We build small unmanned aircraft to order, one customer at a time: coastguards, border services and fire authorities. They need a fixed-wing reconnaissance aircraft that watches a stretch of coast or forest for most of a working day. Two people bring it in a van, launch it from the catapult they already own, and get it back in a rough clearing with no runway.

The camera payload must look all round and straight down, and must survive launch and landing. If the flight computer or the main supply fails, the aircraft must still come down safely by itself. It works in rain and stands in full sun.

Customers pay for a tool that they may lose, so the bare airframe, without propulsion, electronics, payload and landing equipment, should cost us no more than €8,000 to make.

Our shop has turning, milling, sheet metal, welding, woodworking, plastic forming and printing. Suppliers nearby do castings, laminates, mouldings, extrusions, springs, gears, plating, rubber and circuit boards.

| Need | Target or limit |
|---|---|
| Volume | 40 a year |
| Take-off mass | 38 kg at most |
| Payload, with its mounting | 6 kg |
| Endurance | 6 h |
| Airspeed | 80 km/h on watch, 130 km/h top |
| Flight load | 4 g at take-off mass |
| Launch | 10 g, on the existing carriage: four 10 mm pins pointing inward, in two pairs 365 mm apart fore and aft; the rear pair pushes |
| View | all round, from 10° below the horizon to straight down |
| Span | 4.4 m at most |
| Length, and longest piece in the van | 2.5 m at most |
| Temperature | air −20 to +40 °C, skins to 70 °C in the sun |
| Airframe cost | €8,000 |

## Design

**Six hours aloft, and a hard push at the start**

Endurance settles the power source. At 38 kg the aircraft weighs 373 N. If it glides at 12:1, which I assume, drag is 31 N; at 90 km/h and 65% propeller efficiency that is 1.2 kW, or about 1.35 kW with the electrics. Six hours take 8 kWh. Batteries at 0.2 kWh/kg would weigh 40 kg, more than the whole aircraft. Petrol at 0.35 kg/kWh weighs 2.8 kg. So I take a bought 60 cm³ four-stroke of 3 kW, with a 500 W starter-generator on its crankshaft.

Launch is a hard case for the structure: 38 kg at 10 g is 3,730 N, or 1,860 N on each rear pin. The sockets are steel tubes in nylon shoes bonded directly behind two body frames, so that the push enters frame and skin together.

**Coming down in a clearing**

A belly landing needs a long smooth strip and puts the camera on the ground first. I choose a parachute with an airbag under the belly. A 15 m² canopy, with a drag coefficient of 0.8, lets 38 kg down at 7.1 m/s. Over the bag's 300 mm that is at best 7.1²/(2 × 0.3) = 84 m/s², or 8.6 g. A 10 m² canopy would give 13 g, beyond the launch case.

The canopy fixes the layout. A twin-boom pusher would keep exhaust away from the camera, but its propeller would stand where the canopy streams aft. So the engine goes in the nose, the canopy behind the wing under a hatch that swings back onto the boom, and the tail is an inverted V that leaves the space above clear. It also needs only two moving surfaces. The price is that the tail tips hang some 136 mm below the belly.

Two bridle legs run to the front wing locks and one to a plate over the canopy's bay. I take 1,500 N a leg at opening; the 3 mm cord breaks at 9 kN. That counts on slow filling: fully open at 130 km/h, the canopy would pull 9.6 kN, so posts and seat must be checked against a measured opening. The rear leg ends in a conical stud. A servo arm traps it against a seat bolted to the frame, so the pull goes through arm and seat into the frame and doesn't turn the servo. At touchdown the arm frees the stud, and its tail pulls a cable that parts the canopy.

**Skins for €8,000**

Carbon and glass sandwich would be lightest, but every skin would need hand lay-up and a cure, forty times a year. I use vacuum-formed PC-ABS sheet, 2 mm on the body, 1.5 mm on the wing and 1 mm on the tail, trimmed on the router. Most frames and ribs are birch plywood cut flat. The firewall and the frames that carry camera lift and canopy are aluminium. Hatches, hinges and small fairings are printed in PA12, which needs no tooling. All this serves the cost aim and costs weight.

Plastic sheet carries little bending, so tubes do that work. For 80 km/h at a lift coefficient of 1.0 I need 1.23 m² of wing. Chords of 392 and 236 mm over a 3.94 m span give about 1.25 m² with the body between. With all the lift on the panels, 4 g puts 600 N·m on the joiner at the root. It is a 31.6 mm tube of 7075-T6 with a section modulus of 1,730 mm³, so it sees 347 MPa. The worst place is further out, where the 25.4 × 1.5 mm outer spar leaves the inner one: 244 N·m on 636 mm³ is 384 MPa, against a yield of about 500. Carbon tube would save weight there, at a higher price.

Five plywood webs along the span keep the skins flat between the ribs. Skins, webs and aluminium spar grow differently with heat, so only the two root ribs are bonded to the spar; the others slide on it. The longerons are bonded at the wing box and slide in the other frames. The aileron is located at its root bearing and has 1.7 mm each side of its middle hanger.

**A camera that hides**

A fixed ball under the belly would be struck at landing. Mine rides on a carriage with two guide rods and a self-locking screw, which lifts it 150 mm until its underside is level with the keel within about 1 mm. The 6 kg payload weighs 59 N, and its 135 mm offset adds some 30 N of friction in the bushes. With the carriage that makes about 100 N, against 150 N from the stepper.

At launch the payload pushes aft with 590 N, 128 mm below the pan bearing: 76 N·m. One crossed roller bearing, good for 170 N·m, takes it. Pan and tilt have direct-drive motors of 0.8 and 0.5 N·m. A ball balanced to 3 mm asks 59 N × 3 mm = 0.18 N·m. A slip ring lets pan turn endlessly; tilt goes to 100° down and has stops, since its leads are wired through the spindles.

**Surfaces and servos**

Each aileron sees about 60 N at full throw and 130 km/h. A third of the way back on its 70 mm chord, that is 1.4 N·m, against 2 N·m from its servo on the hinge line. A ruddervator needs 20 N × 15 mm = 0.3 N·m through equal 16 mm horns, from a 2 N·m servo. The hatch and airbag hooks turn under 40 and 35 N. At their 30 and 16 mm reach that is at most 1.2 and 0.6 N·m, within the same rating.

**Engine, wiring and the last resort**

Four silicone buffers carry the engine, and three posts catch it after 2.5 mm across or 1.5 mm along. The fairing beside the silencer is cast aluminium. The autopilot's tray floats on gel dampers.

A 28 V bus feeds fused branches. Looms run through the frames above the longerons, and blind-mate plugs part them at the wing roots and the boom. A separate recovery board has its own battery. If the autopilot is silent for 0.5 s, it stops the engine, stows the ball and opens hatch and airbag door. It needs neither bus nor autopilot for that.

**Putting it together**

The front frames, floors and lift are joined first, and the lower shell is bonded on from below. The rear frames follow, then engine, tank, airbag and camera. The boom bolts on with four M5 screws in metal spigots, which keep the preload out of the plywood, and the upper shell closes the body. Afterwards a large hump cover gives access from above. The battery comes down on its own hatch, and the engine comes off with its mount. Wings and tail panels slide on and lock.

**Where it stands**

- Take-off mass: met only by limiting fuel. I budgeted 33.8 kg dry, to leave 4.2 kg of fuel. My estimate, still to be weighed, is 36.0 kg with a 3.4 kg turret, which leaves 2.0 kg. The plastic skins with their webs and laps are the cause.
- Endurance: missed. 2.0 kg lasts about 4 h.
- Payload: missed as a flying load. Lift and pan bearing are sized for 6 kg, but with it the aircraft would weigh 38.6 kg before any fuel. For 6 kg and six hours, 38.6 + 2.8 − 38 = 3.4 kg must go: wing and body need skins of laminated sandwich with fewer webs, whose mass has to be worked out. The model below has none of the changes in this list yet; skins, airbag and the wing's angle all hold up its release.
- 80 km/h: to be tested, at a lift coefficient near 1.0.
- 130 km/h: to be tested. The 12-inch pitch at 7,500 rpm advances 38 m/s against the 36 needed, so little is in hand; if thrust falls short, the propeller needs more pitch. The steeper wing asked for below sets the nose below level at this speed, which adds drag.
- 4 g: met in the spars by calculation; the skins are to be load-tested, at 70 °C too, since heat softens them.
- Launch: the sockets match the pins, with 10.2 mm bores 365 mm apart. The width between the pins isn't in the brief, and I must ask for it; 10 g is to be tested.
- View: met ahead, to the sides and straight down, with endless pan and tilt to 100° down. Missed astern at 80 km/h: the nose then stands some 7° up, and the day camera, 29 mm above the ball's centre, sees the tail tips down to some 12° below the horizon. The wing must stand at 5° to the body, not 1°, with the tail trimmed to suit: that lifts the tips, 1 m behind the ball, by 70 mm and out of view. The root section then drops 13 mm at the rear wing pins, 180 mm behind the spar, so pins, root ribs and the body's shoulders have to be worked out anew. The exhaust leaves low and ahead of the ball; if flights show that it clouds the windows, the outlet must move.
- Span and length: met, 3.94 m and 2.27 m; the body is the longest piece.
- Temperature: to be tested, above all the sliding joints.
- Rain: to be tested. Hump cover and parachute hatch have gaskets, and low points drain, but water can enter round the ball and the battery hatch.
- Landing, and recovery without the computer: missed. The tail tips ground before the bag is flat, and so does a propeller blade that stops upright, 165 mm below the belly. That leaves 300 − 165 = 135 mm to stop in, at best 7.1²/(2 × 0.135) = 187 m/s², or 19 g. Opening, filling and release are still to be tested as well. The bag must be 300 + 165 mm deep, about 470, to spend its 300 mm before they touch; pack, filling time and the added mass, which comes on top of the 3.4 kg, have to be worked out.
- Volume: not shown yet. Nothing needs a costly die, but the hours of forming, printing and bonding must be added up for 40 a year. Laminated skins bring back lay-up and cure, so a supplier's capacity for 40 sets a year must be checked.
- Cost: not costed. Formed skins, flat-cut frames, printed fittings and aluminium spars serve it. Laminated skins will raise it, and must be priced.

design.py (build123d, millimetres) builds the pieces and their assembly, and ends with product, the parts list, where each made piece names the folder of its shop programs. Its other words: bodies: what moves as one, the first standing still; joins: how the copies of a body hold; joints: a tree, each at 0 in the pose drawn; stops: copies that meet at the end of a range; loops: pins that close a linkage; couples: gears, screws, belts and cables; cables: drawn only; order: each copy with the way it comes from, and how far; show: about six seconds of the product at work; stands: false if it is held, hung or bolted down; yearly: how many are made in a year; spec: the ratings, loads, sizes and flows of such a product; drives: what moves each axis; tools: tool points with their payload; balances: it walks, flies, swims or balances; unit: two parts of one bought reducer or screw. Part 1 of 7:

FILE: design.py
import math
from bisect import bisect
from collections import namedtuple
from functools import cache

from build123d import *


# x runs to the port tip, y aft from the spinner's point, z up from the thrust line.
X, Y, Z = Vector(1, 0, 0), Vector(0, 1, 0), Vector(0, 0, 1)
SIDES = (1, -1)  # port, starboard
SEAM = 0.09  # half of the glue line between two skins
BOND, CLOSE_BOND = 0.19, 0.16  # glue line between a skin and what lies against it; where the formed skin comes out thin
PLY, RIB_PLY, WEB_PLY = 4, 6, 3  # birch plywood
PLATE, THICK_PLATE = 3.04, 4.76  # aluminium
PITCH = {2.5: 0.45, 3: 0.5, 4: 0.7, 5: 0.8, 6: 1, 8: 1.25, 10: 1.5}
CLEAR = {2.2: 2.5, 2.5: 2.9, 2.9: 3.2, 3: 3.4, 4: 4.5, 5: 5.5, 6: 6.6}
PILOT = {2.2: 1.7, 2.9: 2.3}  # for thread-forming screws in nylon

BODY_WALL, CORNER_RELIEF = 2.0, 3
LINING = BODY_WALL + 0.12  # how far under the outer face lies what is bonded into the body
CHINE_Z = 20  # the upper and the lower shell meet here
COLLAR_Y, NOSE_Y, BOOM_Y, END_Y = 212, 320, 1400, 2244
# y, crown, height and half width of the hump on the deck, upper chine x and z, top of the strake, half width at the middle chine
UPPER = [
    (200, 86, 0, 70, 72, 41, 25, 73), (320, 114, 0, 88, 90, 51, 25, 92), (420, 134, 0, 100, 103, 60, 25, 105),
    (510, 150, 0, 108, 112, 66, 26, 115), (650, 170, 0, 118, 121, 74, 50, 136), (790, 179, 3, 124, 128, 82, 76, 156),
    (900, 176, 30, 120, 133, 87, 81, 161), (1000, 167, 33, 100, 136, 89, 83, 164), (1100, 153, 20, 72, 138, 89, 83, 166),
    (1220, 135, 2, 40, 140, 89, 83, 167), (1300, 133, 0, 36, 142, 89, 83, 167), (1430, 133, 0, 36, 143, 89, 83, 167)]
# y, keel, lower chine x and z, foot of the strake
LOWER = [
    (200, -62, 69, -36, 15), (320, -76, 87, -47, 15), (420, -86, 99, -54, 15), (510, -93, 108, -60, 14), (650, -101, 116, -68, -28),
    (790, -106, 121, -75, -69), (900, -108, 123, -78, -72), (1100, -108, 125, -79, -73), (1220, -100, 127, -72, -66),
    (1300, -87, 129, -62, -56), (1430, -60, 131, -45, -39)]
TAIL_END = (131, 105, 103, 109, 95, 88, 61, 55)  # crown; upper, middle and lower chine x and z; keel
# x, nose, chord, height over and depth under the chine
SHOULDER = [(110, 720, 490, 74, 38), (130, 740, 465, 70, 30), (150, 757, 444, 60, 21), (170, 771, 420, 49, 14), (190, 780, 397, 43, 10), (210, 784, 390, 42, 10)]
HUMP_EDGE = [(84, 300), (98, 420), (107, 510), (116, 650), (122, 790), (118, 890), (101, 1000), (72, 1110), (40, 1176)]  # port edge of the hump cover
HUMP_END_Y, COVER_GAP = 1196, 0.4
COVER_KNOBS = [(-76, 506), (-100, 658)]
COVER_SCREWS = [(76, 350), (-76, 350), (90, 506), (100, 658), *((x * s, y) for x, y in ((105, 830), (83, 1020)) for s in SIDES), (0, 1182)]
SILL_Y, SILL_X, SILL, SILL_THICK = (326.2, 640, 950, 1210), 12, (10, 8), 3.5  # where the sill is parted for printing; how far it reaches under the shell and under the cover
GASKET, GASKET_GROOVE, GASKET_SQUEEZE = (2, 6), 1.6, 0.7  # from and to, inside the opening's edge
CHINE_STRIPS_Y, CHINE_STRIP, SEAM_STRIP = [(430.2, 611.8), (616.2, 735), (1229.3, 1393.8)], 16, (11, 640)  # laps behind the seams of body and boom
SEAM_STRIP_BONDS = (0.14, 0.01)  # at crown and keel, from the seam's inner edge
FRAME_RELIEF = (60, 1.2)  # at crown and keel, where the formed boom is thickest
SILL_RELIEF, SILL_RELIEF_Y = (9, 0.8), (770, 900)  # likewise where the strake meets the upper chine: reach and depth
DECK_COVER, DECK_TONGUE = (70, 2060), 6  # half width and front edge of the cover over the tail servos
SWITCH_HOLE, PORT_HOLE, LEAD_HOLE = 6.2, 6.1, 5
SWITCHES = [(511, 50), (639, 58)]  # y, z on the starboard flank
SKIN_PORTS = [(517, -36), (815, -46)]  # y, z on the port flank: the vents of avionics and tank bay
DRAIN_MAST, DRAIN_MAST_LENGTH = (-103, 800), 30  # x, y under the belly; spilt petrol drips from its tip, lower than the keel and clear of the skin
BOOM_VENT, BOOM_VENT_LENGTH = (90, 1645), 15  # x, y of the stub under the boom
FILLER_Y, FILLER_Z, FILLER_NECK, FILLER_WELL, FILLER_HOLE = 792, 167, 40, 35, 61
FILLER_DISH, DISH_LAP = 100, 8  # the well is a nylon dish in the hump cover
FILLER_THREAD, FILLER_SEAL, FILLER_SQUEEZE = 6.5, 2, 0.4
SCUPPER, SCUPPER_Z, DRAIN_Z = (63, 71), (152, 162), 154  # the cup round the filler neck
COLLAR_NOTCH = [(61, 210), (57, 220), (20, 240), (-20, 240), (-60, 236), (-67, 210)]
COLLAR_SCREW_Y, COLLAR_SCREWS_X = 314, (32, 68)
PANEL_LINE, CHINE_LINE, CHINE_SCREW = [(39, 246), (35, 294)], [(69, 225), (69, 247)], (68, 288)  # x, y on the collar's top; a screw stands at each end of the first line
RING_FINGER = (10, 6)  # width and thickness; the nose ring reaches forward under those screws

# Frames and floors
RING_Y, FIREWALL_Y, BAY_FRAME_Y, TANK_FRAME_Y, MAIN_FRAME_Y, LIFT_FRAME_Y, CHUTE_FRAME_Y = 308, 326, 426, 612, 862, 942, 1226
BOOM_FRAMES_Y, TAIL_FRAME_Y = (1690, 1930), 2080
FLOOR_Z, TANK_FLOOR_Z = -40, -36  # their upper faces
FIREWALL_HOLES = [(0, 0), (66, 12), (-66, 12)]
FIREWALL_FIT = 0.6  # it is cut to the section this much further aft, where the steep flanks come out thin
FLOOR_HALF, TAB, TAB_DEPTH = 80, 20, 3
LONGERON, LONGERON_WALL, LONGERON_CORNER, LONGERON_Z, LONGERON_X = 12.7, 1, 1.5, -8, (88, 134)  # x at the bay frame and at the boom
LOOM_HOLE, LOOM_Z, BOOM_PLUG = 18, 12, 14
LONGERON_Y, LONGERON_LENGTH, LONGERON_PLAY = 422, 977, 0.7  # bonded at the wing box only; each end slides 1 mm in its frames for 40 K
WEB_X, WEB_Z = 95, (-30, 70)
BOOM_BOLTS = [(x * s, z) for x, z in ((120, 74), (104, -32)) for s in SIDES]
BOOM_BUSH, BOOM_FLANGE, BOOM_PILOT, BOOM_NUT = 11, (22, 2), (8, 10), 20  # the bushes in both frames; the pilot enters before the plugs do
BOOM_BOLT, BOOM_SLEEVE = 200, (7.938, 1.2)  # the heads stand ahead of the chute frame, in the camera's bay
BOOM_BOLT_Y = BOOM_Y + BOOM_NUT + 1 - BOOM_BOLT
LAUNCH_PIN, LAUNCH_SOCKET, LAUNCH_X, LAUNCH_Z = 10, (14.287, 33), 91.5, -54  # the catapult's carriage has four 10 mm pins, and pushes with the rear two
LAUNCH_SHOES = [(MAIN_FRAME_Y + PLY, 12, 28), (CHUTE_FRAME_Y + PLATE, 14, 60)]  # the frame's rear face; from there the socket, and the shoe's end
AIRBAG_Y, AIRBAG_DOOR, DOOR_HINGES_Y, DOOR_LATCH, DOOR_LATCH_R, DOOR_RIB = 740, (150, 200), (690, 790), (-80, 750, -60), 16, 6
BLOWER_Z, BLOWER_D, BLOWER_WAIST, AIRBAG_INLET, DOOR_LEAD = -70, 50, (47, -15, -5), 40, (-80, -50)  # the waist of the outlet: diameter, from and to

# Engine
ISOLATORS, ISOLATOR = [(x * s, z) for s in SIDES for x, z in ((45, 45), (38, -44))], (25, 30)  # four M6
# The mount moves 1.4 mm in level flight. It meets its three snubbers at about 3 g, 3 mm or more short of the collar, and they hold it if a buffer tears
SNUBBERS, SNUBBER_PLAY, SNUBBER_BUSH = [(0, 68), (61, -10), (-61, -10)], (2.5, 1.5), (16, 20, 24, 1.5)  # play across and along; the bush's bore, hole, flange and lip
SNUBBER_FOOT, SNUBBER_WASHER, SNUBBER_TAP = 16, (25, 1.5), (12.5, 15)
ENGINE_BOLTS = [(x * s, z) for x, z in ((18, 45), (42, -24)) for s in SIDES]
ENGINE_FRONT_Y, ENGINE_REAR_Y, CYLINDER_Y = 88, 216, 160
ENGINE_SPACER, STATOR_Y, STATOR_SEAT = (12.7, 2.8), (226, 244), 26
MOUNT_Y = FIREWALL_Y - ISOLATOR[1] - THICK_PLATE
PROP_Y, PROP_HUB, PROP_PILOT, PROP_BOLT_CIRCLE, BACKPLATE = 58, 20, 10, 29, 68
BLADE = [(16, 24, 17, 20), (45, 32, 11, 30), (90, 44, 8, 27), (140, 46, 6, 19), (195, 40, 4.5, 14), (240, 27, 3, 11), (262, 18, 2, 10), (273, 9, 1.4, 10)]  # radius, chord, thickness, angle
SPINNER = [(5, 0), (9, 4), (14, 11), (22, 25), (30, 46), (36, 72)]  # radius, y
FAIRING = [(78, -44, 44, -45, 44, 43), (90, -48, 49, -54, 48, 46), (104, -49, 56, -63, 51, 44), (122, -50, 70, -66, 55, 40), (160, -51, 75, -67, 56, 37), (208, -52, 76, -68, 57, 36)]  # y, x and z from and to, corner
FAIRING_WALL, FAIRING_SLOT = 2.4, (103, 115, -4, 19)
FAIRING_SCREWS, STATOR_SCREWS = ([(r * math.sin(math.radians(a)), r * math.cos(math.radians(a))) for a in (0, 120, 240)] for r in (32, 17))
SILENCER_BOLTS = [(CYLINDER_Y + 14, 60), (CYLINDER_Y - 14, 60), (CYLINDER_Y, -14)]  # two at the port, and a stay on the crankcase
EXHAUST_GASKET, WEDGE_WASHER = 0.8, 1.8
THROTTLE_Y, THROTTLE_Z, THROTTLE_FLANGE_Y, THROTTLE_SERVO_X = 222, 69, 196, -37
THROTTLE_BOLTS = [(17 * s, THROTTLE_Z - 11 * s) for s in SIDES]
PLUG = (16, 192, 96)

# Avionics bay
Unit = namedtuple("Unit", "x y width length height")
REGULATOR, ENGINE_CONTROLLER = Unit(40, 378, 64, 68, 30), Unit(-40, 378, 64, 68, 30)
PUMP, RADIO = Unit(66, 546, 26, 70, 28), Unit(-66, 520, 26, 100, 70)
EAR = 5  # from a unit's case to its screw
BATTERY, BATTERY_Z, BATTERY_STRAPS_Y = Unit(0, 521, 96, 150, 76), -74, (485, 557)
BATTERY_HATCH, BATTERY_SCREWS, BATTERY_SCREW_Z = (168, 176), [(57 * s, y) for y in (441, 601) for s in SIDES], -50
FLOOR_GROMMET, FUEL_OUTLET, FUEL_Z = (64.5, 474), (66, 638), -56
TANK_Y, TANK_HALF, TANK_STRAPS_Y, AIRBAG_STRAPS_Y, STRAP = (622, 856), 86, (672, 732), (702, 838), (20, 1)
TANK_TOP = (108, 150)  # at its sides and in the middle
TANK_PAD, TANK_PAD_Z = (90, 18, 6), -15
# The tray floats on four gel dampers at 22 Hz, against 83 to 125 Hz from the engine in flight; it swings 5 mm at launch, and has 7
TRAY_Z, TRAY, TRAY_SEAT_X, TRAY_DAMPER = 45, 168, 82, (12, 10, 4)  # the damper's diameter, height, and the length of its threads
TRAY_BRACKET, BRACKET_HOLES = (19.05, 12.7, 3, 16), (13, 8)  # legs, wall and width of the angle; its holes for damper and frame
POWER_BOARD, AUTOPILOT, GIMBAL_BOARD = Unit(42, 520, 80, 140, 1.6), Unit(-44, 520, 72, 110, 1.6), Unit(0, 0, 84, 66, 1.6)
RECOVERY_BOARD, BACKUP, SHELF = Unit(34, 904, 110, 62, 1.6), Unit(-45, 904, 40, 48, 24), 68  # on a shelf across the wing box
BOARD_POST, BOARD_MARGIN = 8, 4.5
PLUG_PITCH = 13  # room for a finger between the sockets
POWER_PLUGS = {"regulator": (56, 459), "battery": (28, 459),  # x, y
               **{name: (12, 474 + PLUG_PITCH * k) for k, name in enumerate(("engine", "main switch", "radio", "autopilot", "starboard tail", "gimbal", "starboard wing", "stop switch"))},
               **{name: (64, 502 + PLUG_PITCH * k) for k, name in enumerate(("starter", "tail light", "port tail", "recovery", "port wing"))}}
AUTOPILOT_PLUGS = {"power": (-20, 494), "radio": (-66, 478), "satellite": (-66, 529)}
RECOVERY_PLUGS = {"supply": (64, 912), "latch": (56, 927), "release": (38, 927), "blower": (20, 927), "door": (3, 914), "backup": (3, 894), "lift": (82, 896), "engine stop": (-14, 894)}
GIMBAL_PLUGS = {"supply": (35, 7), "pan motor": (24, 20.3), "tilt motor": (28, -5.7), "data": (3, 12), "pan encoder": (-1, 26), "tilt encoder": (-16, 8),  # x, z
                "day camera": (20, 8), "thermal camera": (-20, -27), "rangefinder": (22, -26), "pointer": (-32, 16)}

# Servos
Servo = namedtuple("Servo", "length width height shaft lug_z lug pitch rows hole collar")
WING_SERVO = Servo(35.5, 15, 32.5, 8, -10, 2, 42, (0,), 2.6, 0)
DOOR_SERVO = WING_SERVO._replace(collar=7.5)
STANDARD_SERVO = Servo(40, 20, 38, 10, -11.5, 2.5, 48, (5, -5), 3.4, 7.5)  # standard size: holes at 48 x 10
SHAFT, SHAFT_FLAT, SHAFT_LENGTH = 6, 2.2, 10.3  # servo outputs and torque rods; the flat lies this far from the axis
COUPLING, COUPLING_BORE, COUPLING_SCREWS = (12.7, 20), 6.03, (4, 14)
# An aileron's coupling: two caps press on the flats of output and rod with 2.4 kN each, and hold 3.5 N m without play
CLAMP, CLAMP_SEAT, CLAMP_CAP, CLAMP_CAPS_Z, CLAMP_PITCH = (17.462, 20), (2, 6), (9, 3.5), (4.7, 15.3), 11  # width and length; its face and back from the axis; a cap's length and thickness
HORN, LINK, LINK_GAP, LINK_PIN = 16, 26, 0.4, 4

# Wing, in its own frame: y aft from the leading edge at the root, z up from the chord
WING_WALL, FLAP_WALL = 1.5, 1.0
ROOT_X, ROOT_GAP, JOINT_X, TIP_X = 190, 0.8, 930, 1947
WING_Y, WING_Z, INCIDENCE, DIHEDRAL = 783, 26, 1, 0.26
ROOT_CHORD, TIP_CHORD, TIP_SWEEP = 392, 236, 8
WING_THICK, WING_CAMBER, EDGE = 0.13, 0.03, 1.0  # NACA 3413, and half of the blunt trailing edge
HINGE_AT, COVE, WEB_AHEAD = 0.75, 7, 17  # share of the chord; the skin's edge and the rear web lie this far ahead of the hinge
AILERON_X = (932, 1934)
AILERON_SLIDE = 1.2  # the webs hold the wing's length in heat and cold, and the aileron grows alone: the root bearing locates it, and its two pins slide in theirs
RIBS_X = (194, 246, 480, 778, JOINT_X, 1160, 1390, 1620)
RIB_BONDS = dict(zip(RIBS_X, [BOND] * 5 + [0.2] * 3))  # the outer skins come out thickest
WING_WEBS, WEB_HOLE, WEB_EDGE = [(36, 7), (82, None), (132, 7), (186, 6), (238, 3)], (46, 60), 6.5  # y and last rib; length and pitch of the lightening holes, and their rim
FORE_LEAD_Y, TIP_LEAD_Y, SERVO_LEAD_Y = 64, 158, 212
NOSE_STRIP, STRIP_WALL = 12, 1.0  # laps behind the seam of a leading edge
SPLICE, SPLICE_WALL = 30, 1.5  # laps behind the butt of inner and outer skin
SPAR_Y, SPAR_Z = 890, 38.5  # in the body's frame, as are pins and plug
JOINER_TUBE, JOINER_D = (31.75, 3), 31.6  # ground straight and hard anodised, it has 0.28 of play in the drawn bores, which scatter by 0.2
JOINER = (JOINER_D, JOINER_TUBE[1] - (JOINER_TUBE[0] - JOINER_D) / 2, 1000)  # diameter, wall, length
INNER_SPAR, OUTER_SPAR = (34.925, 1.5, ROOT_X, 790), (25.4, 1.5, 670, 1630)  # diameter, wall, ends
JOINER_NOSE, SPAR_PLAY = 8, 0.7  # the ribs that slide have room for the plywood to swell
WING_PINS, WING_PIN, WING_PIN_X, PIN_SOCKET = [(833, 31), (1070, 27)], 7.938, (161, RIBS_X[1] + PLY / 2 + 0.05), 8.2
PIN_STUD, PIN_WASHER, PIN_SLEEVE = (6, 10), (18, 6.4, 1.6), 17  # a washer and nut behind the second rib hold each pin, and a sleeve shares its pull with the first
WING_PLUG, WING_PLUG_D = (960, 33), 14
SPAR_BUSH, SPAR_BUSHES_X = 24, (JOINER[2] / 2 + JOINER_NOSE - 0.8, OUTER_SPAR[2], 766)  # the first one stops the joiner
LOCK_X, LOCK_BLOCK, LOCK_BELOW, LOCK_HEAD = 171, (30, 19.05, 19.05), 7, 22
LOCK_TENON = 13  # the block's shoulders bear on the rib
LOCK_POINT, LOCK_HOLE = 3.8, 4.2  # a lock's point, and the cross hole for it in the wing pin
POST, POST_NUT_Z, POST_NECK_Z = 10, 6, (32, 38)  # the front locks are the bridle's posts too; z from the wing pin
DETENT_Z, DETENT_DIMPLES, DIMPLE, PLUNGER = 27, 6, (2.5, 0.6), (6, 14, 3.5)  # a ball plunger locks each post; its thread, length and ball
BAY = (-90, -14, -38, 18)  # the servo bay under the wing, from the aileron's root
BAY_SCREWS = [(-68, -33), (-68, 13), (-21, -16.5)]
AILERON_SERVO_S, AILERON_ROD = -46, (-35, 59)  # with the coupling's caps off, the servo lifts out
HINGE_SEAT = 13.03  # reamed after printing
RUDDER_BORE = 3.3  # as printed, for a 3 mm hinge pin
TAIL_SEAT = 6  # depth of the ruddervator's root bearing, milled after printing
TIP_FIN, TIP_FIN_THICK = [(5, 0), (12, 9), (34, 19), (76, 25), (243, 37), (240, -16), (120, -13), (30, -11), (11, -6)], 3
TIP_LIGHT, TIP_LIGHT_PITCH = (130, 4), 68
NOSE_CAMERA = (756, 2, 21)
PITOT_X, PITOT_Z, PITOT_TUBE, PITOT_Y = -1310, -50, (12.7, 2.8), (-170, -103, 40)
HOSE_PITCH = 3.4  # pitot and static hose, side by side in the boom
PITOT_POD = [(8, 6, 146, 16), (-20, 12, 134, 18), (-42, 17, 120, 19), (-56, 21, 102, 18), (-62, 34, 80, 9)]  # z, y from and to, width

# Tail, in its own frame: x down the panel, y aft from the leading edge at the root
TAIL_ROOT, DROOP, TAIL_INCIDENCE = (131, 1993, 67.5), 35, 3
TAIL_SPAN, TAIL_CHORD, TAIL_TIP_CHORD, TAIL_THICK, TAIL_CAP = 540, 233, 154, 0.11, 6
TAIL_SWEEP = math.degrees(math.atan2(TAIL_CHORD - TAIL_TIP_CHORD, TAIL_SPAN))
TAIL_HINGE, TAIL_COVE, TAIL_WEB_Y, TAIL_RIB_X = 187, 4, 176.5, 275
TAIL_SPAR, TAIL_SPAR_Y = (11.112, 1.5, -42, 285), 107
TAIL_SLEEVE = (14.287, 11.3, 44)  # outside, bore, length
TAIL_PIN, TAIL_PIN_Y, TAIL_PIN_X, TAIL_LOCK_X, TAIL_PIN_HOLE = 6.35, 71, (-12.5, 22), -7, 6.7
TAIL_SERVO_S, RUDDER_S, RUDDER_ROD = -29.5, 9, 46
Flap = namedtuple("Flap", "length root tip skew pin eye slide")  # root and tip: nose radius and chord behind the hinge; slide: extra room at hanger and tip
RUDDER = Flap(523, (6.6, 46), (6.6, 46), 0, 3, 8, 0)
CAP, CAP_PLUG, HANGER = 4, 22, 7
VENTRAL_X, VENTRAL = 65, [(1935, 30), (1990, -8), (2056, -33), (2120, -33), (2178, -22), (2202, 62)]
WHIP_Y, WHIP_END_Z, DECK_ANTENNA_Y = 2065, -193, 1853
END_PLATE = 6
END_SCREWS = [(0, 124), (0, 62), *((x * s, z) for x, z in ((60, 117), (99, 96), (60, 65)) for s in SIDES)]
TAIL_LIGHT, SERVICE_SOCKET = (-19, 94), (-65, 91)
SERVICE_OPENING = (26.4, 12.4)  # as printed, for a body of 26 x 12; the socket's flange covers it

# Camera ball, about its centre
BALL, BALL_R, BALL_WALL, BALL_HALF, BALL_TILT = (0, 1103, -152), 107, 2.5, 68, 15
WELL_R, LIFT = 117, 150
DAY_WINDOW, THERMAL_WINDOW, POINTER_WINDOW = (29, 29, 46, 81), (-26, -14, 58, 84), (-46, 30, 12, 86)  # x, z, diameter, how far ahead
RANGE_WINDOW = (34, -28, 40, 24, 81)
FACE_Y, FACE_SCREWS, FACE_GRIP = -62, [(59.5 * u, 48 * v) for u in SIDES for v in SIDES], 6.5
CAMERA_SCREWS = [(14, 38), (44, 38), (-48, -38), (-48, 16), (20, -38), (48, -38)]
SHELL_SCREWS = [(38 * u, 34 * v) for u in SIDES for v in SIDES]
SPINDLE_SHIM, HUB_SHIM = 0.5, 0.8  # epoxy, poured while a mandrel holds both tilt drives in line; it takes up what the bends are off
CRADLE_HALF, CRADLE_HEIGHT, CRADLE_Y, CRADLE_BEND = 62, 92, (-48, 50), 4
YOKE_HALF, YOKE_TOP, YOKE_SHOULDER, YOKE_WIDTH, YOKE_EYE, YOKE_BEND, YOKE_SLOT = 83.3, 108.6, 76, 70, 50, 6, 30
CHEEK_SCREWS = [(37 * s, -22) for s in SIDES]
TILT_UP, TILT_DOWN, TILT_OVERRUN = 10, 100, 5  # the controller's range from level, and how far past it the stops lie
TILT_STOP, TILT_STOP_ANGLE, TILT_STOP_HEIGHT = (66, 75), 8, 6  # lugs on the shell and ribs in the cheeks: radii, width in degrees, and the lugs' height
# The tilt drives; z runs from the spindle's flange to the hub's
BEARING, SPINDLE_FLANGE, SPINDLE_BORE, SPINDLE_END, HUB_TOP, HUB_FLANGE, HUB_BODY = (20, 32, 7), 68, 13, 25.8, 20, 62, 38
HUB_SEAT, WASHER = BEARING[1] - 0.02, 0.5  # N7 for the outer rings; thickness of an M3 washer
SPINDLE_SCREWS = [(15.5 * u, 15.5 * v) for u in SIDES for v in SIDES]
HUB_SCREWS = [(23.5 * u, 13.5 * v) for u in SIDES for v in SIDES]
READER_PITCH, READER_POST, STATOR_LEAD = 56, 2.5, (0, -25)
# The pan drive, likewise. Its crossed roller bearing bears 170 N m; the 6 kg payload puts 80 on it at 10 g
PAN_BEARING, PAN_FLANGE, PAN_END, PAN_HUB_FLANGE, PAN_HUB_BODY, PAN_LEAD = (30, 55, 10), 88, 25, 80, 61, (0, -35)
PAN_SPINDLE_SCREWS, PAN_HUB_SCREWS = [(20 * u, 20 * v) for u in SIDES for v in SIDES], [(24.5 * u, 24.5 * v) for u in SIDES for v in SIDES]
CARRIAGE_EDGE, CARRIAGE_DEPTH, CARRIAGE_BEND, PAYLOAD_PLUG = [(72, 953), (39, 1113)], 22.5, 6, (-7, 1034)  # where its flanges begin to bend
GUIDE_X, GUIDE_Y, GUIDE, GUIDE_SEAT, GUIDE_PITCH = 48, 968, 10, 6, 29
LIFT_BARS_Z, LIFT_BAR, LIFT_BAR_SCREWS_X, LIFT_MOTOR = (-74, 136.5), (114.3, 7.938), 32, (42, 34, 31)
LIMIT_SWITCHES = [(-18, -16), (18, 132)]  # each faces the carriage's front edge at one end of the stroke, 1 mm off

# Parachute hatch and canopy release
HATCH_Y, HATCH_R, HATCH_FRONT_Y, HATCH_NOTCH, HATCH_HINGE = 1298, 94, 1229.4, (32, 1266), (1386, 135.5)
CONTAINER, CONTAINER_NOTCH, CONTAINER_WALL, HATCH_RIB = (90, 1231.6, 1378.4), (36.2, 1272), 1.2, (2.4, 8)  # inside radius, front and rear
PACK_TOP, CONTAINER_HALF = 108, 99.8  # the flange is cut to the printer's room
HATCH_GASKET, HATCH_GROOVE, HATCH_SQUEEZE = (0.1, 2.1), 1.4, 0.6  # from and to, outside the container's mouth
DRAIN, CONTAINER_DRAINS, NOTCH_DRAIN = 5, [(44, 1238), (-44, 1238), (0, 1277)], (0, 1236)  # at the lowest points
BRIDLE_SEAL = (5, 16, BODY_WALL)  # slit foam in the hatch's four slots
LATCH_X, LATCH_AXIS, LATCH_R, LATCH_LEAN = 54, (1218, 86), 30, 45  # a hook on either side
HOOK_OVERRUN = 2.5  # the slot runs on past the pin, so that a pull goes through the shaft and turns nothing
LATCH_HOUSING_SCREWS = [(x, 56) for x in (-36, 30, 66)]
RISER_Y, RISER_Z, RISER_PLATE, RISER_EYE = 1246, 137.5, [(0, -48), (34, 17), (-34, 17)], (21, 9)
BRIDLE, BRIDLE_X = 3, 40  # UHMWPE cord that breaks at 9 kN; where the front legs go in under the hatch
BRIDLE_WAY = [(158, 856, 75), (146, 880, 85), (130, 915, 95), (122, 955, 103), (113, 1000, 109), (99, 1050, 116), (80, 1100, 124), (60, 1150, 130), (BRIDLE_X, 1205, 134)]  # port leg, taped to the skin
RELEASE_X, SEAT_Z, SEAT, SEAT_BOSS, SEAT_SCREWS_X, STUD = -16, 118, (38.1, 31.75, 12.5), 29, 13, 10
SEAT_THROAT, SEAT_CONE, SEAT_RELIEF = 5, 60, (-11.5, 2.4)  # the relief clears the arm's screw
RELEASE_MOUNT_SCREWS = [(-30, 78), (18, 78)]
RELEASE_TAIL, RELEASE_CABLE, CABLE_STOP = (15, 150), (1.2, 4), (-30, 1258, 1267)  # reach and angle of the arm's tail; wire and housing; x, and y from and to

HEIGHT = BALL_R - BALL[2]  # of the thrust line over the floor
SHELF_Z = WEB_Z[1] + 0.1 + PLATE
PAN_Z = BALL[2] + YOKE_TOP + THICK_PLATE
CARRIAGE_Z = PAN_Z + HUB_TOP


# ---------------------------------------------------------------- features and frames of reference

def at(point, way=Z, across=None):
    """A place whose z axis points this way."""
    return Location(Plane(origin=point, z_dir=way, x_dir=across))


def spot(place, x=0, y=0, z=0):
    return (place * Pos(x, y, z)).position


def way_of(place, x, y, z):
    return spot(place, x, y, z) - place.position


def flipped(point, side):
    x, y, z = point
    return Vector(side * x, y, z)


def room(x0, x1, y0, y1, z0, z1):
    """The space between these bounds."""
    return Solid.make_box(abs(x1 - x0), abs(y1 - y0), abs(z1 - z0), Plane(origin=(min(x0, x1), min(y0, y1), min(z0, z1))))


def block(*bounds, mode=Mode.ADD):
    add(room(*bounds), mode=mode)


def pocket(*bounds):
    block(*bounds, mode=Mode.SUBTRACT)


def trim(*bounds):
    block(*bounds, mode=Mode.INTERSECT)


def boss(d, start, way, length, mode=Mode.ADD):
    add(Solid.make_cylinder(d / 2, length, Plane(origin=start, z_dir=way)), mode=mode)


def bore(d, start, way, length):
    boss(d, start, way, length, Mode.SUBTRACT)


def bore_at(place, d, z0, z1):
    bore(d, spot(place, z=z0), way_of(place, 0, 0, z1 - z0), abs(z1 - z0))


def holes(d, points):
    """Round holes in the sketch that is open."""
    with Locations(*points):
        Circle(d / 2, mode=Mode.SUBTRACT)


def windows(width, height, corner, points):
    with Locations(*points):
        RectangleRounded(width, height, corner, mode=Mode.SUBTRACT) if corner else Rectangle(width, height, mode=Mode.SUBTRACT)


def outline(points, corner=0, plane=Plane.XY):
    with BuildSketch() as s:
        Polygon(*points, align=None)
        if corner:
            fillet(s.vertices(), corner)
    return plane * s.sketch


def turn(*points, mode=Mode.ADD):
    """Revolves the half section (radius, z) about z."""
    revolve(outline(points, plane=Plane.XZ), Axis.Z, mode=mode)


def tapped_hole(d, thread, depth):
    core = (d - PITCH[d]) / 2
    with BuildPart() as p:
        turn((0, 0), (d / 2, 0), (d / 2, thread), (core, thread), (core, depth), (0, depth + core * math.tan(math.radians(25))))
    return p.part


def mirrored(piece):
    """The starboard twin of a port piece."""
    with BuildPart() as p:
        add(piece)
        mirror(about=Plane.YZ, mode=Mode.REPLACE)
    return p.part


# ---------------------------------------------------------------- outer forms

def along(rows, s):
    """The row at station s, on curves that pass through the given rows and never overshoot them."""
    rates = [[(v - u) / (b[0] - a[0]) for u, v in zip(a, b)] for a, b in zip(rows, rows[1:])]
    slopes = [rates[0], *([2 * p * q / (p + q) if p * q > 0 else 0 for p, q in zip(a, b)] for a, b in zip(rates, rates[1:])), rates[-1]]
    k = min(max(bisect([r[0] for r in rows], s) - 1, 0), len(rows) - 2)
    h = rows[k + 1][0] - rows[k][0]
    t = (s - rows[k][0]) / h
    return [(1 + 2 * t) * (1 - t) ** 2 * a + t * (1 - t) ** 2 * h * p + t * t * (3 - 2 * t) * b + t * t * (t - 1) * h * q
            for a, b, p, q in zip(rows[k], rows[k + 1], slopes[k], slopes[k + 1])][1:]


def steps(a, b, count):
    return [a + (b - a) * k / (count - 1) for k in range(count)]


def between(a, b, t):
    return tuple(u + (v - u) * t for u, v in zip(a, b))


def level(a, b, z):
    """The point at height z on the line through a and b."""
    return between(a, b, (z - a[1]) / (b[1] - a[1]))


def inset(line, s, wall, thickness=0):
    """The points of line(s), moved to their left by a wall measured square to the skin, and far enough for a plate of this thickness to fit."""
    points, before, after = ([Vector(p) for p in line(s + d)] for d in (0, -1, 1))
    left = [Vector(a.Y - b.Y, b.X - a.X).normalized() for a, b in zip(points, points[1:])]
    out = []
    for p, a, b, m, n in zip(points, before, after, [left[0], *left], [*left, left[-1]]):
        way = (m + n).normalized()
        slope = abs((b - a).dot(way)) / 2
        p = p + way * (wall * math.hypot(1, slope) / way.dot(m) + slope * thickness / 2)
        out.append((p.X, p.Y))
    return out


def profile(plane, *runs):
    """A closed wire on a plane: each list of points is a smooth curve, each single point a corner, with straight lines between them."""
    runs = [[plane.from_local_coords(p) for p in (run if isinstance(run, list) else [run])] for run in runs]
    edges = []
    for run, following in zip(runs, runs[1:] + runs[:1]):
        if len(run) > 1:
            edges.append(Edge.make_spline(run, parameters=list(range(len(run)))))
        if (run[-1] - following[0]).length > 1e-6:
            edges.append(Edge.make_line(run[-1], following[0]))
    return Wire(edges)


def station(y):
    """The plane across the body at y: x to port, then z up."""
    return Plane.XZ.offset(-y)


def on_skin(surface, u, v, outward):
    """The place on surface(u, v) whose z axis is its normal."""
    normal = (surface(u + 1, v) - surface(u - 1, v)).cross(surface(u, v + 1) - surface(u, v - 1))
    return at(surface(u, v), normal * math.copysign(1, normal.dot(outward)))


def crowned(crown, edge, s):
    return crown - (crown - edge) * (0.72 * s ** 2 + 0.28 * s ** 4)


def deck(x, y):
    """A point on top of the front body."""
    crown, hump, hump_half, half, z, *_ = along(UPPER, y)
    return Vector(x, y, crowned(crown - hump, z, x / half) + hump * max(0, 1 - (x / hump_half) ** 2) ** 1.4)


def underside(x, y):
    """A point under the front body."""
    keel, half, z, _ = along(LOWER, y)
    return Vector(x, y, keel + (z - keel) * (x / half) ** 2)


def upper_line(y):
    """The upper half of the body at y, from port to starboard, and 3 mm past the chine."""
    *_, x, z, strake, half = along(UPPER, y)
    corner = (x + (z - strake) * 0.05, strake)
    side = [level(corner, (half, CHINE_Z), CHINE_Z - 3), corner]
    return side + [(u, deck(u, y).Z) for u in steps(x, -x, 29)] + [(-u, v) for u, v in side[::-1]]


def lower_line(y):
    """The lower half of the body at y, from starboard to port."""
    keel, x, z, strake = along(LOWER, y)
    corner = (x + (strake - z) * 0.07, strake)
    side = [level(corner, (along(UPPER, y)[-1], CHINE_Z), CHINE_Z + 3), corner]
    return [(-u, v) for u, v in side] + [(x * s, keel + (z - keel) * s * s) for s in steps(-1, 1, 13)] + side[::-1]


def boom_row(y):
    crown, _, _, x, z, _, half = along(UPPER, BOOM_Y)
    keel, low_x, low_z, _ = along(LOWER, BOOM_Y)
    return between((crown, x, z, half, CHINE_Z, low_x, low_z, keel), TAIL_END, (y - BOOM_Y) / (END_Y - BOOM_Y))


def boom_line(y):
    """The port half of the boom at y, from the keel to the crown and a little past both."""
    crown, x, z, half, mid, low_x, low_z, keel = boom_row(y)
    belly = [(low_x * s, keel + (low_z - keel) * s * s) for s in steps(-1 / 9, 1, 11)]
    return belly + [(half, mid)] + [(x * s, crowned(crown, z, s)) for s in steps(1, -1 / 14, 16)]


def flank(y, z):
    """A point on the port side of the body."""
    if y > BOOM_Y:
        side = boom_line(y)[10:13]
    else:
        side = [*lower_line(y)[-3:-1], (along(UPPER, y)[-1], CHINE_Z), *upper_line(y)[1:3]]
    k = bisect([p[1] for p in side], z)
    return Vector(level(side[k - 1], side[k], z)[0], y, z)


def on_flank(y, z, side=1):
    place = on_skin(flank, y, z, X)
    return at(flipped(place.position, side), flipped(way_of(place, 0, 0, 1), side), Y.cross(flipped(way_of(place, 0, 0, 1), side)))


def half_section(way, y, wall):
    p = inset(upper_line if way > 0 else lower_line, y, wall)
    beyond = [(p[k][0], CHINE_Z - way * (5 + wall)) for k in (-1, 0)]
    return profile(station(y), *p[:2], p[2:-2], *p[-2:], *beyond)


def whole_section(plane, y, wall, thickness=0):
    """The whole outline of the body at y, without shoulders."""
    if y > BOOM_Y:
        p = inset(boom_line, y, wall, thickness)
        belly, top = ([(-u, v) for u, v in run[:0:-1]] + run for run in (p[1:11], p[-2:11:-1]))
        return profile(plane, belly, p[11], top[::-1], (-p[11][0], p[11][1]))
    a, b = inset(upper_line, y, wall, thickness), inset(lower_line, y, wall, thickness)
    half = min(level(*a[:2], CHINE_Z)[0], level(*b[-2:], CHINE_Z)[0])
    return profile(plane, (half, CHINE_Z), a[1], a[2:-2], a[-2], (-half, CHINE_Z), b[1], b[2:-2], b[-2])


def hull(start, end, wall=0.0):
    """A length of the whole body, or with a wall the room in it."""
    return Solid.make_loft([whole_section(station(y), y, wall) for y in steps(start, end, max(round((end - start) / 25), 3))])


def lining_section(plane, y, thickness=0):
    """What is bonded into the body at y; its corners are rounded, as a formed skin's are inside."""
    face = Face(whole_section(plane, y, LINING, thickness))
    edges = face.outer_wire().order_edges()
    sharp = [b @ 0 for a, b in zip(edges, [*edges[1:], edges[0]]) if (a % 1).get_angle(b % 0) > 25]
    return face.fillet_2d(CORNER_RELIEF, [face.vertices().sort_by_distance(point)[0] for point in sharp])


def lining(start, end):
    return Solid.make_loft([lining_section(station(y), y).outer_wire() for y in steps(start, end, 3)])


def foil_z(t, chord, thick, camber, way, edge=EDGE):
    """The upper (way 1) or lower (-1) side of a four-digit aerofoil, at the share t of its chord."""
    half = 5 * thick * (0.2969 * t ** 0.5 - 0.126 * t - 0.3516 * t ** 2 + 0.2843 * t ** 3 - 0.1036 * t ** 4)
    mean = camber * (1 - ((t - 0.4) / (0.4 if t < 0.4 else 0.6)) ** 2)
    return chord * (mean + way * half) + way * edge * t


def foil(nose, chord, *shape):
    return [(nose + chord * t, foil_z(t, chord, *shape)) for t in (1 - math.cos(a) for a in steps(0, math.pi / 2, 25))]


def foil_points(line, x, way, wall):
    """line(x, way), moved in by a wall, from nose to tail."""
    (y, z), sweep = line(x, way)[0], (line(x + 1, way)[0][0] - line(x - 1, way)[0][0]) / 2
    return [(y + wall * math.hypot(1, sweep), z), *inset(lambda s: line(s, way)[::-way], x, wall)[::-way][1:]]


def half_foil(line, x, way, wall):
    """The section of the upper or lower half of a wing at x, which runs on past the parting."""
    p = foil_points(line, x, way, wall)
    base = p[0][1] - way * (2 + 2 * wall)
    return profile(Plane.YZ.offset(x), p, (p[-1][0], base), (p[0][0], base))


def whole_foil(plane, line, x, wall, short=1):
    """The whole section at x; inside a wall it ends some points short of the thin trailing edge."""
    upper, lower = (foil_points(line, x, way, wall)[:-short if wall else None] for way in SIDES)
    return profile(plane, upper, [p for k, p in enumerate(lower) if k != 1 or p[1] < lower[0][1]][::-1])


def shoulder_line(x, way):
    nose, chord, over, under = along(SHOULDER, x)
    shape = foil(nose, chord, WING_THICK, WING_CAMBER * (way > 0), way, 0)
    grow = (over if way > 0 else under) / max(abs(z) for _, z in shape)
    return [(y, CHINE_Z + z * grow + way * EDGE * (y - nose) / chord) for y, z in shape]


@cache
def fuselage(way, wall=0.0):
    """The upper or lower half of the front body without its shoulders, or with a wall the room in it."""
    return Solid.make_loft([half_section(way, y, wall) for y in steps(NOSE_Y - 20 - wall, BOOM_Y + 20 + wall, 38)])


def port_shoulder(way, wall):
    return Solid.make_loft([half_foil(shoulder_line, x, way, wall) for x in steps(SHOULDER[0][0] + wall, SHOULDER[-1][0] + wall, 11)])


@cache
def shouldered(way, wall=0.0):
    shoulder = port_shoulder(way, wall)
    return fuselage(way, wall).fuse(shoulder, shoulder.mirror(Plane.YZ))


def humped(wall=0.0):
    """The top of the body with the well for the filler cap."""
    r = FILLER_WELL + wall * math.tan(math.pi / 8)
    return fuselage(1, wall).cut(Solid.make_cone(r, r + 25, 25, Plane(origin=(0, FILLER_Y, FILLER_Z - wall))))


def boom_section(y, wall):
    p = inset(boom_line, y, wall)
    return profile(station(y), p[:11], p[11], p[12:], (-22 - wall, p[-1][1]), (-22 - wall, p[0][1]))


@cache
def boom(wall=0.0):
    """The port half of the boom, or with a wall the room in it."""
    return Solid.make_loft([boom_section(y, wall) for y in (BOOM_Y - 20 - wall, END_Y + 20 + wall)], True)


def wing_chord(x):
    """The wing's leading edge and chord at x."""
    return between((0, ROOT_CHORD), (TIP_SWEEP, TIP_CHORD), (x - ROOT_X) / (TIP_X - ROOT_X))


def wing_line(x, way):
    return foil(*wing_chord(x), WING_THICK, WING_CAMBER, way)


def wing_z(x, y, way, wall=0.0):
    nose, chord = wing_chord(x)
    before, z, after = (foil_z((y + d - nose) / chord, chord, WING_THICK, WING_CAMBER, way) for d in (-1, 0, 1))
    return z - way * wall * math.hypot(1, (after - before) / 2)


def tail_chord(x):
    return between((0, TAIL_CHORD), (TAIL_CHORD - TAIL_TIP_CHORD, TAIL_TIP_CHORD), x / TAIL_SPAN)


def tail_line(x, way):
    return foil(*tail_chord(x), TAIL_THICK, 0, way)


def tail_nose_line(s, way):
    """The tail's section square to its leading edge, at s along that edge."""
    cos = math.cos(math.radians(TAIL_SWEEP))
    return [(y * cos, z) for y, z in foil(0, tail_chord(s * cos)[1], TAIL_THICK, 0, way)]


def half_panel(line, x0, x1, way, wall=0.0):
    """The upper or lower half of a straight-tapered panel, a little longer than from x0 to x1."""
    return Solid.make_loft([half_foil(line, x, way, wall) for x in (x0 - 20 - wall, x1 + 20 + wall)], True)


def panel(line, x0, x1, wall=0.0):
    return Solid.make_loft([whole_foil(Plane.YZ.offset(x), line, x, wall) for x in (x0, x1)], True)


def flap_section(flap, s, wall, way):
    """A control surface's section at s: a round nose and two flats. way 1 or -1 gives that half, run on past the parting; 0 the whole."""
    r, chord = between(flap.root, flap.tip, s / flap.length)
    slope = math.asin(r / math.hypot(chord, EDGE)) - math.atan2(EDGE, chord)
    r -= wall
    end = chord - (0 if not wall else 0.5 if way else 12)
    tangent, tail = (r * math.sin(slope), r * math.cos(slope)), (end, (r - end * math.sin(slope)) / math.cos(slope))
    point = lambda y, z: Vector(s, y, z * (way or 1))
    if way:
        nose = Edge.make_three_point_arc(point(-r, 0), point(-r / 2 ** 0.5, r / 2 ** 0.5), point(*tangent))
        corners = [tangent, tail, (end, -2 - wall), (-r, -2 - wall), (-r, 0)]
    else:
        nose = Edge.make_three_point_arc(point(tangent[0], -tangent[1]), point(-r, 0), point(*tangent))
        corners = [tangent, tail, (end, -tail[1]), (tangent[0], -tangent[1])]
    return Wire([nose, *(Edge.make_line(point(*a), point(*b)) for a, b in zip(corners, corners[1:]))])


def flap_body(flap, s0, s1, wall=0.0, way=0):
    return Solid.make_loft([flap_section(flap, s, wall, way) for s in (s0, s1)], True)


def hinge_point(x):
    nose, chord = wing_chord(x)
    return Vector(x, nose + HINGE_AT * chord, foil_z(HINGE_AT, chord, WING_THICK, WING_CAMBER, 0))


def aileron_size(x):
    """Nose radius and chord behind the hinge."""
    (nose, chord), hinge = wing_chord(x), hinge_point(x)
    return foil_z(HINGE_AT, chord, WING_THICK, 0, 1), math.hypot(nose + chord - hinge.Y, hinge.Z)


def panel_frame(origin, span, aft, side):
    """x along the span and y aft; on the starboard side z points down, so that one piece serves both."""
    span, aft = flipped(span, side), flipped(aft, side)
    return at(flipped(origin, side), span.cross(aft), span)


def ahead_of_hinge(x, by):
    return hinge_point(x).Y - by / math.cos(math.radians(AILERON.skew))


AIR = Pos(0, 0, HEIGHT)
WING = {s: Pos(0, WING_Y, WING_Z) * Rot(0, -s * DIHEDRAL, 0) * Rot(-INCIDENCE, 0, 0) for s in SIDES}
HINGE_LINE = hinge_point(AILERON_X[1]) - hinge_point(AILERON_X[0])
AILERON = Flap(HINGE_LINE.length, *map(aileron_size, AILERON_X), math.degrees(math.atan2(-HINGE_LINE.Y, HINGE_LINE.X)), 6, 17, AILERON_SLIDE)
HINGE = {s: panel_frame(hinge_point(AILERON_X[0]), HINGE_LINE, Vector(AILERON_X[0], sum(wing_chord(AILERON_X[0]))) - hinge_point(AILERON_X[0]), s) for s in SIDES}
TAIL_TURN = Rot(0, DROOP, 0) * Rot(TAIL_INCIDENCE, 0, 0)
TAIL = {s: panel_frame(TAIL_ROOT, way_of(TAIL_TURN, 1, 0, 0), way_of(TAIL_TURN, 0, 1, 0), s) for s in SIDES}
TILT = Pos(BALL) * Rot(BALL_TILT, 0, 0)
LATCH_ARM = way_of(Rot(-LATCH_LEAN, 0, 0), 0, 0, 1)
LATCH_AT = at((0, *LATCH_AXIS), X, LATCH_ARM)
LATCH_SERVO, LATCH_OUT = (at((LATCH_X + PLATE / 2 + COUPLING[1] + 1.04, *LATCH_AXIS), -X, way) for way in (Z, LATCH_ARM))
DOOR_SERVO_AT, DOOR_OUT = (at(Vector(DOOR_LATCH) - Y * (DOOR_SERVO.collar + PLATE / 2), Y, way) for way in (X, X - Z))
KNUCKLES = [on_skin(underside, AIRBAG_DOOR[0] / 2 - 1, y, -Z) * Pos(Z=3.3) for y in DOOR_HINGES_Y]
DOOR_HINGES = [at(place.position, KNUCKLES[0].position - KNUCKLES[1].position, way_of(place, 0, 0, 1).project_to_plane(Plane(at((0, 0, 0), KNUCKLES[0].position - KNUCKLES[1].position)))) for place in KNUCKLES]
LATCH_PINS = [spot(LATCH_AT, LATCH_R, 0, s * LATCH_X) for s in SIDES]
DOOR_PIN = spot(DOOR_OUT, DOOR_LATCH_R, 0, DOOR_SERVO.collar + PLATE / 2)


def in_wing(x, y, z):
    """Where a point of the body's frame lies in the port wing's section."""
    p = spot(WING[1].inverse(), x, y, z)
    return p.Y, p.Z


def longeron_x(y):
    return LONGERON_X[0] + (LONGERON_X[1] - LONGERON_X[0]) * (y - BAY_FRAME_Y) / (BOOM_Y - BAY_FRAME_Y)

# ---------------------------------------------------------------- body shells and covers

def hump_outline(gap=0.0):
    edge = inset(lambda _: HUMP_EDGE + [(0, HUMP_END_Y)] + [(-x, y) for x, y in HUMP_EDGE[::-1]], 0, gap)
    return Face(Wire([Edge.make_spline([Vector(p) for p in edge]), Edge.make_line(edge[-1], edge[0])]))


def hump_band(outer, inner, front=0):
    """All that lies over the strip between these two gaps to the opening's edge; front closes the strip across the nose ring."""
    with BuildPart(mode=Mode.PRIVATE) as p:
        extrude(Pos(Z=40) * hump_outline(outer), 150, dir=Z)
        trim(-200, 200, front and front + outer, BOOM_Y, 0, 200)
        add(Solid.extrude(Pos(Z=30) * hump_outline(inner), 170 * Z).intersect(room(-200, 200, front and front + inner, BOOM_Y, 0, 220)), mode=Mode.SUBTRACT)
    return p.part


@cache
def gasket_groove():
    return hump_band(GASKET[0] - 0.1, GASKET[1] + 0.1, NOSE_Y - 1) - fuselage(1, LINING + GASKET_GROOVE)


def sill_foot(y):
    """The sill ends this high, a little under the upper chine."""
    return along(UPPER, y)[4] - 7


def chine_relief(side):
    """Epoxy fills what the skin's corner leaves of it."""
    reach, deep = SILL_RELIEF
    rings = [Wire.make_circle(reach, Plane(origin=(side * x, y, z), z_dir=Y)) for y in steps(*SILL_RELIEF_Y, 4) for x, z in [along(UPPER, y)[3:5]]]
    return Solid.make_loft(rings) - fuselage(1, LINING + deep)


def hatch_outline(gap=0.0):
    """The round parachute hatch, notched for the canopy release; with a gap the opening for it."""
    with BuildSketch() as s:
        with Locations((0, HATCH_Y)):
            Circle(HATCH_R + gap)
        add(outline([(x, y) for x, y in ((-120, HATCH_FRONT_Y - gap), (120, HATCH_FRONT_Y - gap), (120, HATCH_HINGE[0] + 9 * gap), (-120, HATCH_HINGE[0] + 9 * gap))]), mode=Mode.INTERSECT)
        windows(2 * (HATCH_NOTCH[0] - gap), 100, 0, [(0, HATCH_NOTCH[1] - gap - 50)])
        fillet(s.vertices(), 7)
    return s.sketch


def door_outline(gap=0.0):
    with BuildSketch() as s:
        with Locations((0, AIRBAG_Y)):
            RectangleRounded(AIRBAG_DOOR[0] + 2 * gap, AIRBAG_DOOR[1] + 2 * gap, 20 + gap)
    return s.sketch


def battery_hatch_outline(gap=0.0):
    with BuildSketch() as s:
        with Locations((0, BATTERY.y)):
            RectangleRounded(BATTERY_HATCH[0] + 2 * gap, BATTERY_HATCH[1] + 2 * gap, 14 + gap)
    return s.sketch


def launch_sockets():
    return [at((s * LAUNCH_X, frame + aft, LAUNCH_Z), s * X) for frame, aft, _ in LAUNCH_SHOES for s in SIDES]


def belly_holes():
    """Places and sizes of the holes for the drain mast, and for rain from the parachute's bay."""
    return [(on_skin(underside, *DRAIN_MAST, -Z), PORT_HOLE), *((at(underside(x, y), -Z), DRAIN) for x, y in (*CONTAINER_DRAINS, NOTCH_DRAIN))]


def cover_knobs():
    return [on_skin(deck, x, y, Z) for x, y in COVER_KNOBS]


def cover_screws():
    return [on_skin(deck, x, y, Z) for x, y in COVER_SCREWS]


@cache
def make_upper_shell():
    with BuildPart() as p:
        add(shouldered(1))
        add(shouldered(1, BODY_WALL), mode=Mode.SUBTRACT)
        trim(-ROOT_X, ROOT_X, NOSE_Y, BOOM_Y - SEAM, CHINE_Z + SEAM, 200)
        extrude(Pos(Z=50) * hump_outline(), 150, dir=Z, mode=Mode.SUBTRACT)
        extrude(Pos(Z=100) * hatch_outline(COVER_GAP), 50, dir=Z, mode=Mode.SUBTRACT)
        bore(SEAT_BOSS + 1, (0, RISER_Y, 100), Z, 50)
        for y, _ in WING_PINS:
            for s in SIDES:
                bore(LOCK_HEAD + 2, (s * LOCK_X, y, 30), Z, 60)
        for y, z in SWITCHES:
            bore_at(on_flank(y, z, -1), SWITCH_HOLE, -5, 2)
    return p.part


@cache
def make_lower_shell():
    with BuildPart() as p:
        add(shouldered(-1))
        add(shouldered(-1, BODY_WALL), mode=Mode.SUBTRACT)
        trim(-ROOT_X, ROOT_X, NOSE_Y, BOOM_Y - SEAM, CHINE_Z - SEAM, -200)
        bore(2 * WELL_R, (0, BALL[1], -50), -Z, 80)  # the bay's cooling air leaves round the ball
        extrude(Pos(Z=-60) * door_outline(COVER_GAP), 60, dir=-Z, mode=Mode.SUBTRACT)  # airbag door
        extrude(Pos(Z=-60) * battery_hatch_outline(COVER_GAP), 60, dir=-Z, mode=Mode.SUBTRACT)
        for place in launch_sockets():
            bore_at(place, LAUNCH_PIN + 1.5, 25, 55)
        for y, z in SKIN_PORTS:
            bore_at(on_flank(y, z), PORT_HOLE, -5, 2)
        for place, d in belly_holes():
            bore_at(place, d, -5, 2)
    return p.part


@cache
def make_hump_cover():
    with BuildPart() as p:
        add(fuselage(1))
        add(fuselage(1, BODY_WALL), mode=Mode.SUBTRACT)
        extrude(Pos(Z=50) * hump_outline(COVER_GAP), 150, dir=Z, mode=Mode.INTERSECT)
        trim(-200, 200, NOSE_Y + 0.2, BOOM_Y, 0, 200)
        bore(FILLER_DISH, (0, FILLER_Y, 150), Z, 40)
        for place in cover_knobs():
            bore_at(place, CLEAR[4], -5, 2)
        for place in cover_screws():
            bore_at(place, CLEAR[3], -5, 2)
    return p.part


def make_filler_dish():
    """Nylon bears petrol, and leads what is spilt into the tank's scupper. It lifts off with the cover over the closed cap."""
    under, across_flange = BODY_WALL + BOND, FILLER_DISH + 2 * DISH_LAP
    with BuildPart() as p:
        boss(across_flange, (0, FILLER_Y, 150), Z, 40)
        add(fuselage(1, under), mode=Mode.INTERSECT)
        boss(FILLER_DISH - 2 * BOND, (0, FILLER_Y, 150), Z, 40)
        add(humped(), mode=Mode.INTERSECT)
        add(humped(under + 2), mode=Mode.SUBTRACT)
        bore(SCUPPER[1] + 2, (0, FILLER_Y, FILLER_Z - BODY_WALL), -Z, 20)  # the seal's seat
        bore(FILLER_HOLE, (0, FILLER_Y, 150), Z, 40)
    return p.part


def boom_slots():
    """Where the tail spar and the servo's output pass through the boom's side."""
    slots = (spot(TAIL[1], -20.5, TAIL_SPAR_Y), 18, 28), (spot(TAIL[1], -25, TAIL_HINGE, -LINK), 12, 16)
    return [Plane.YZ.offset(85) * Pos(p.Y, p.Z) * RectangleRounded(length, height, 4) for p, length, height in slots]


def boom_skin(x, y, way=-1):
    crown, half, z, _, _, low_half, low_z, keel = boom_row(y)
    return Vector(x, y, crowned(crown, z, x / half) if way > 0 else keel + (low_z - keel) * (x / low_half) ** 2)


BOOM_VENT_AT = on_skin(boom_skin, *BOOM_VENT, -Z)


def boom_holes(side):
    """Places and sizes of the holes for leads and for the vent, on the port half."""
    leads = [(VENTRAL_X, WHIP_Y, -1)] + [(8, WHIP_Y, -1), (12, DECK_ANTENNA_Y, 1)] * (side < 0)
    return [(at(boom_skin(x, y, way), way * Z), 4) for x, y, way in leads] + [(BOOM_VENT_AT, PORT_HOLE)] * (side > 0)


@cache
def make_boom_shell(side):
    slots = boom_slots()
    with BuildPart() as p:
        add(boom())
        add(boom(BODY_WALL), mode=Mode.SUBTRACT)
        trim(SEAM, 200, BOOM_Y + SEAM, END_Y, -200, 200)
        pocket(0, DECK_COVER[0], DECK_COVER[1], END_Y, 100, 200)
        for slot in slots:
            extrude(slot, 60, dir=X, mode=Mode.SUBTRACT)
        for place, d in boom_holes(side):
            bore_at(place, d, -5, 2)
    return p.part if side > 0 else mirrored(p.part)


def collar_screws():
    top = [on_skin(deck, x * s, y, Z) for x, y in (*((x, COLLAR_SCREW_Y) for x in COLLAR_SCREWS_X), *PANEL_LINE, CHINE_SCREW) for s in SIDES]
    return top + [on_flank(COLLAR_SCREW_Y, z, s) for z in (35, -25) for s in SIDES] + [on_skin(underside, 40 * s, COLLAR_SCREW_Y, -Z) for s in SIDES]
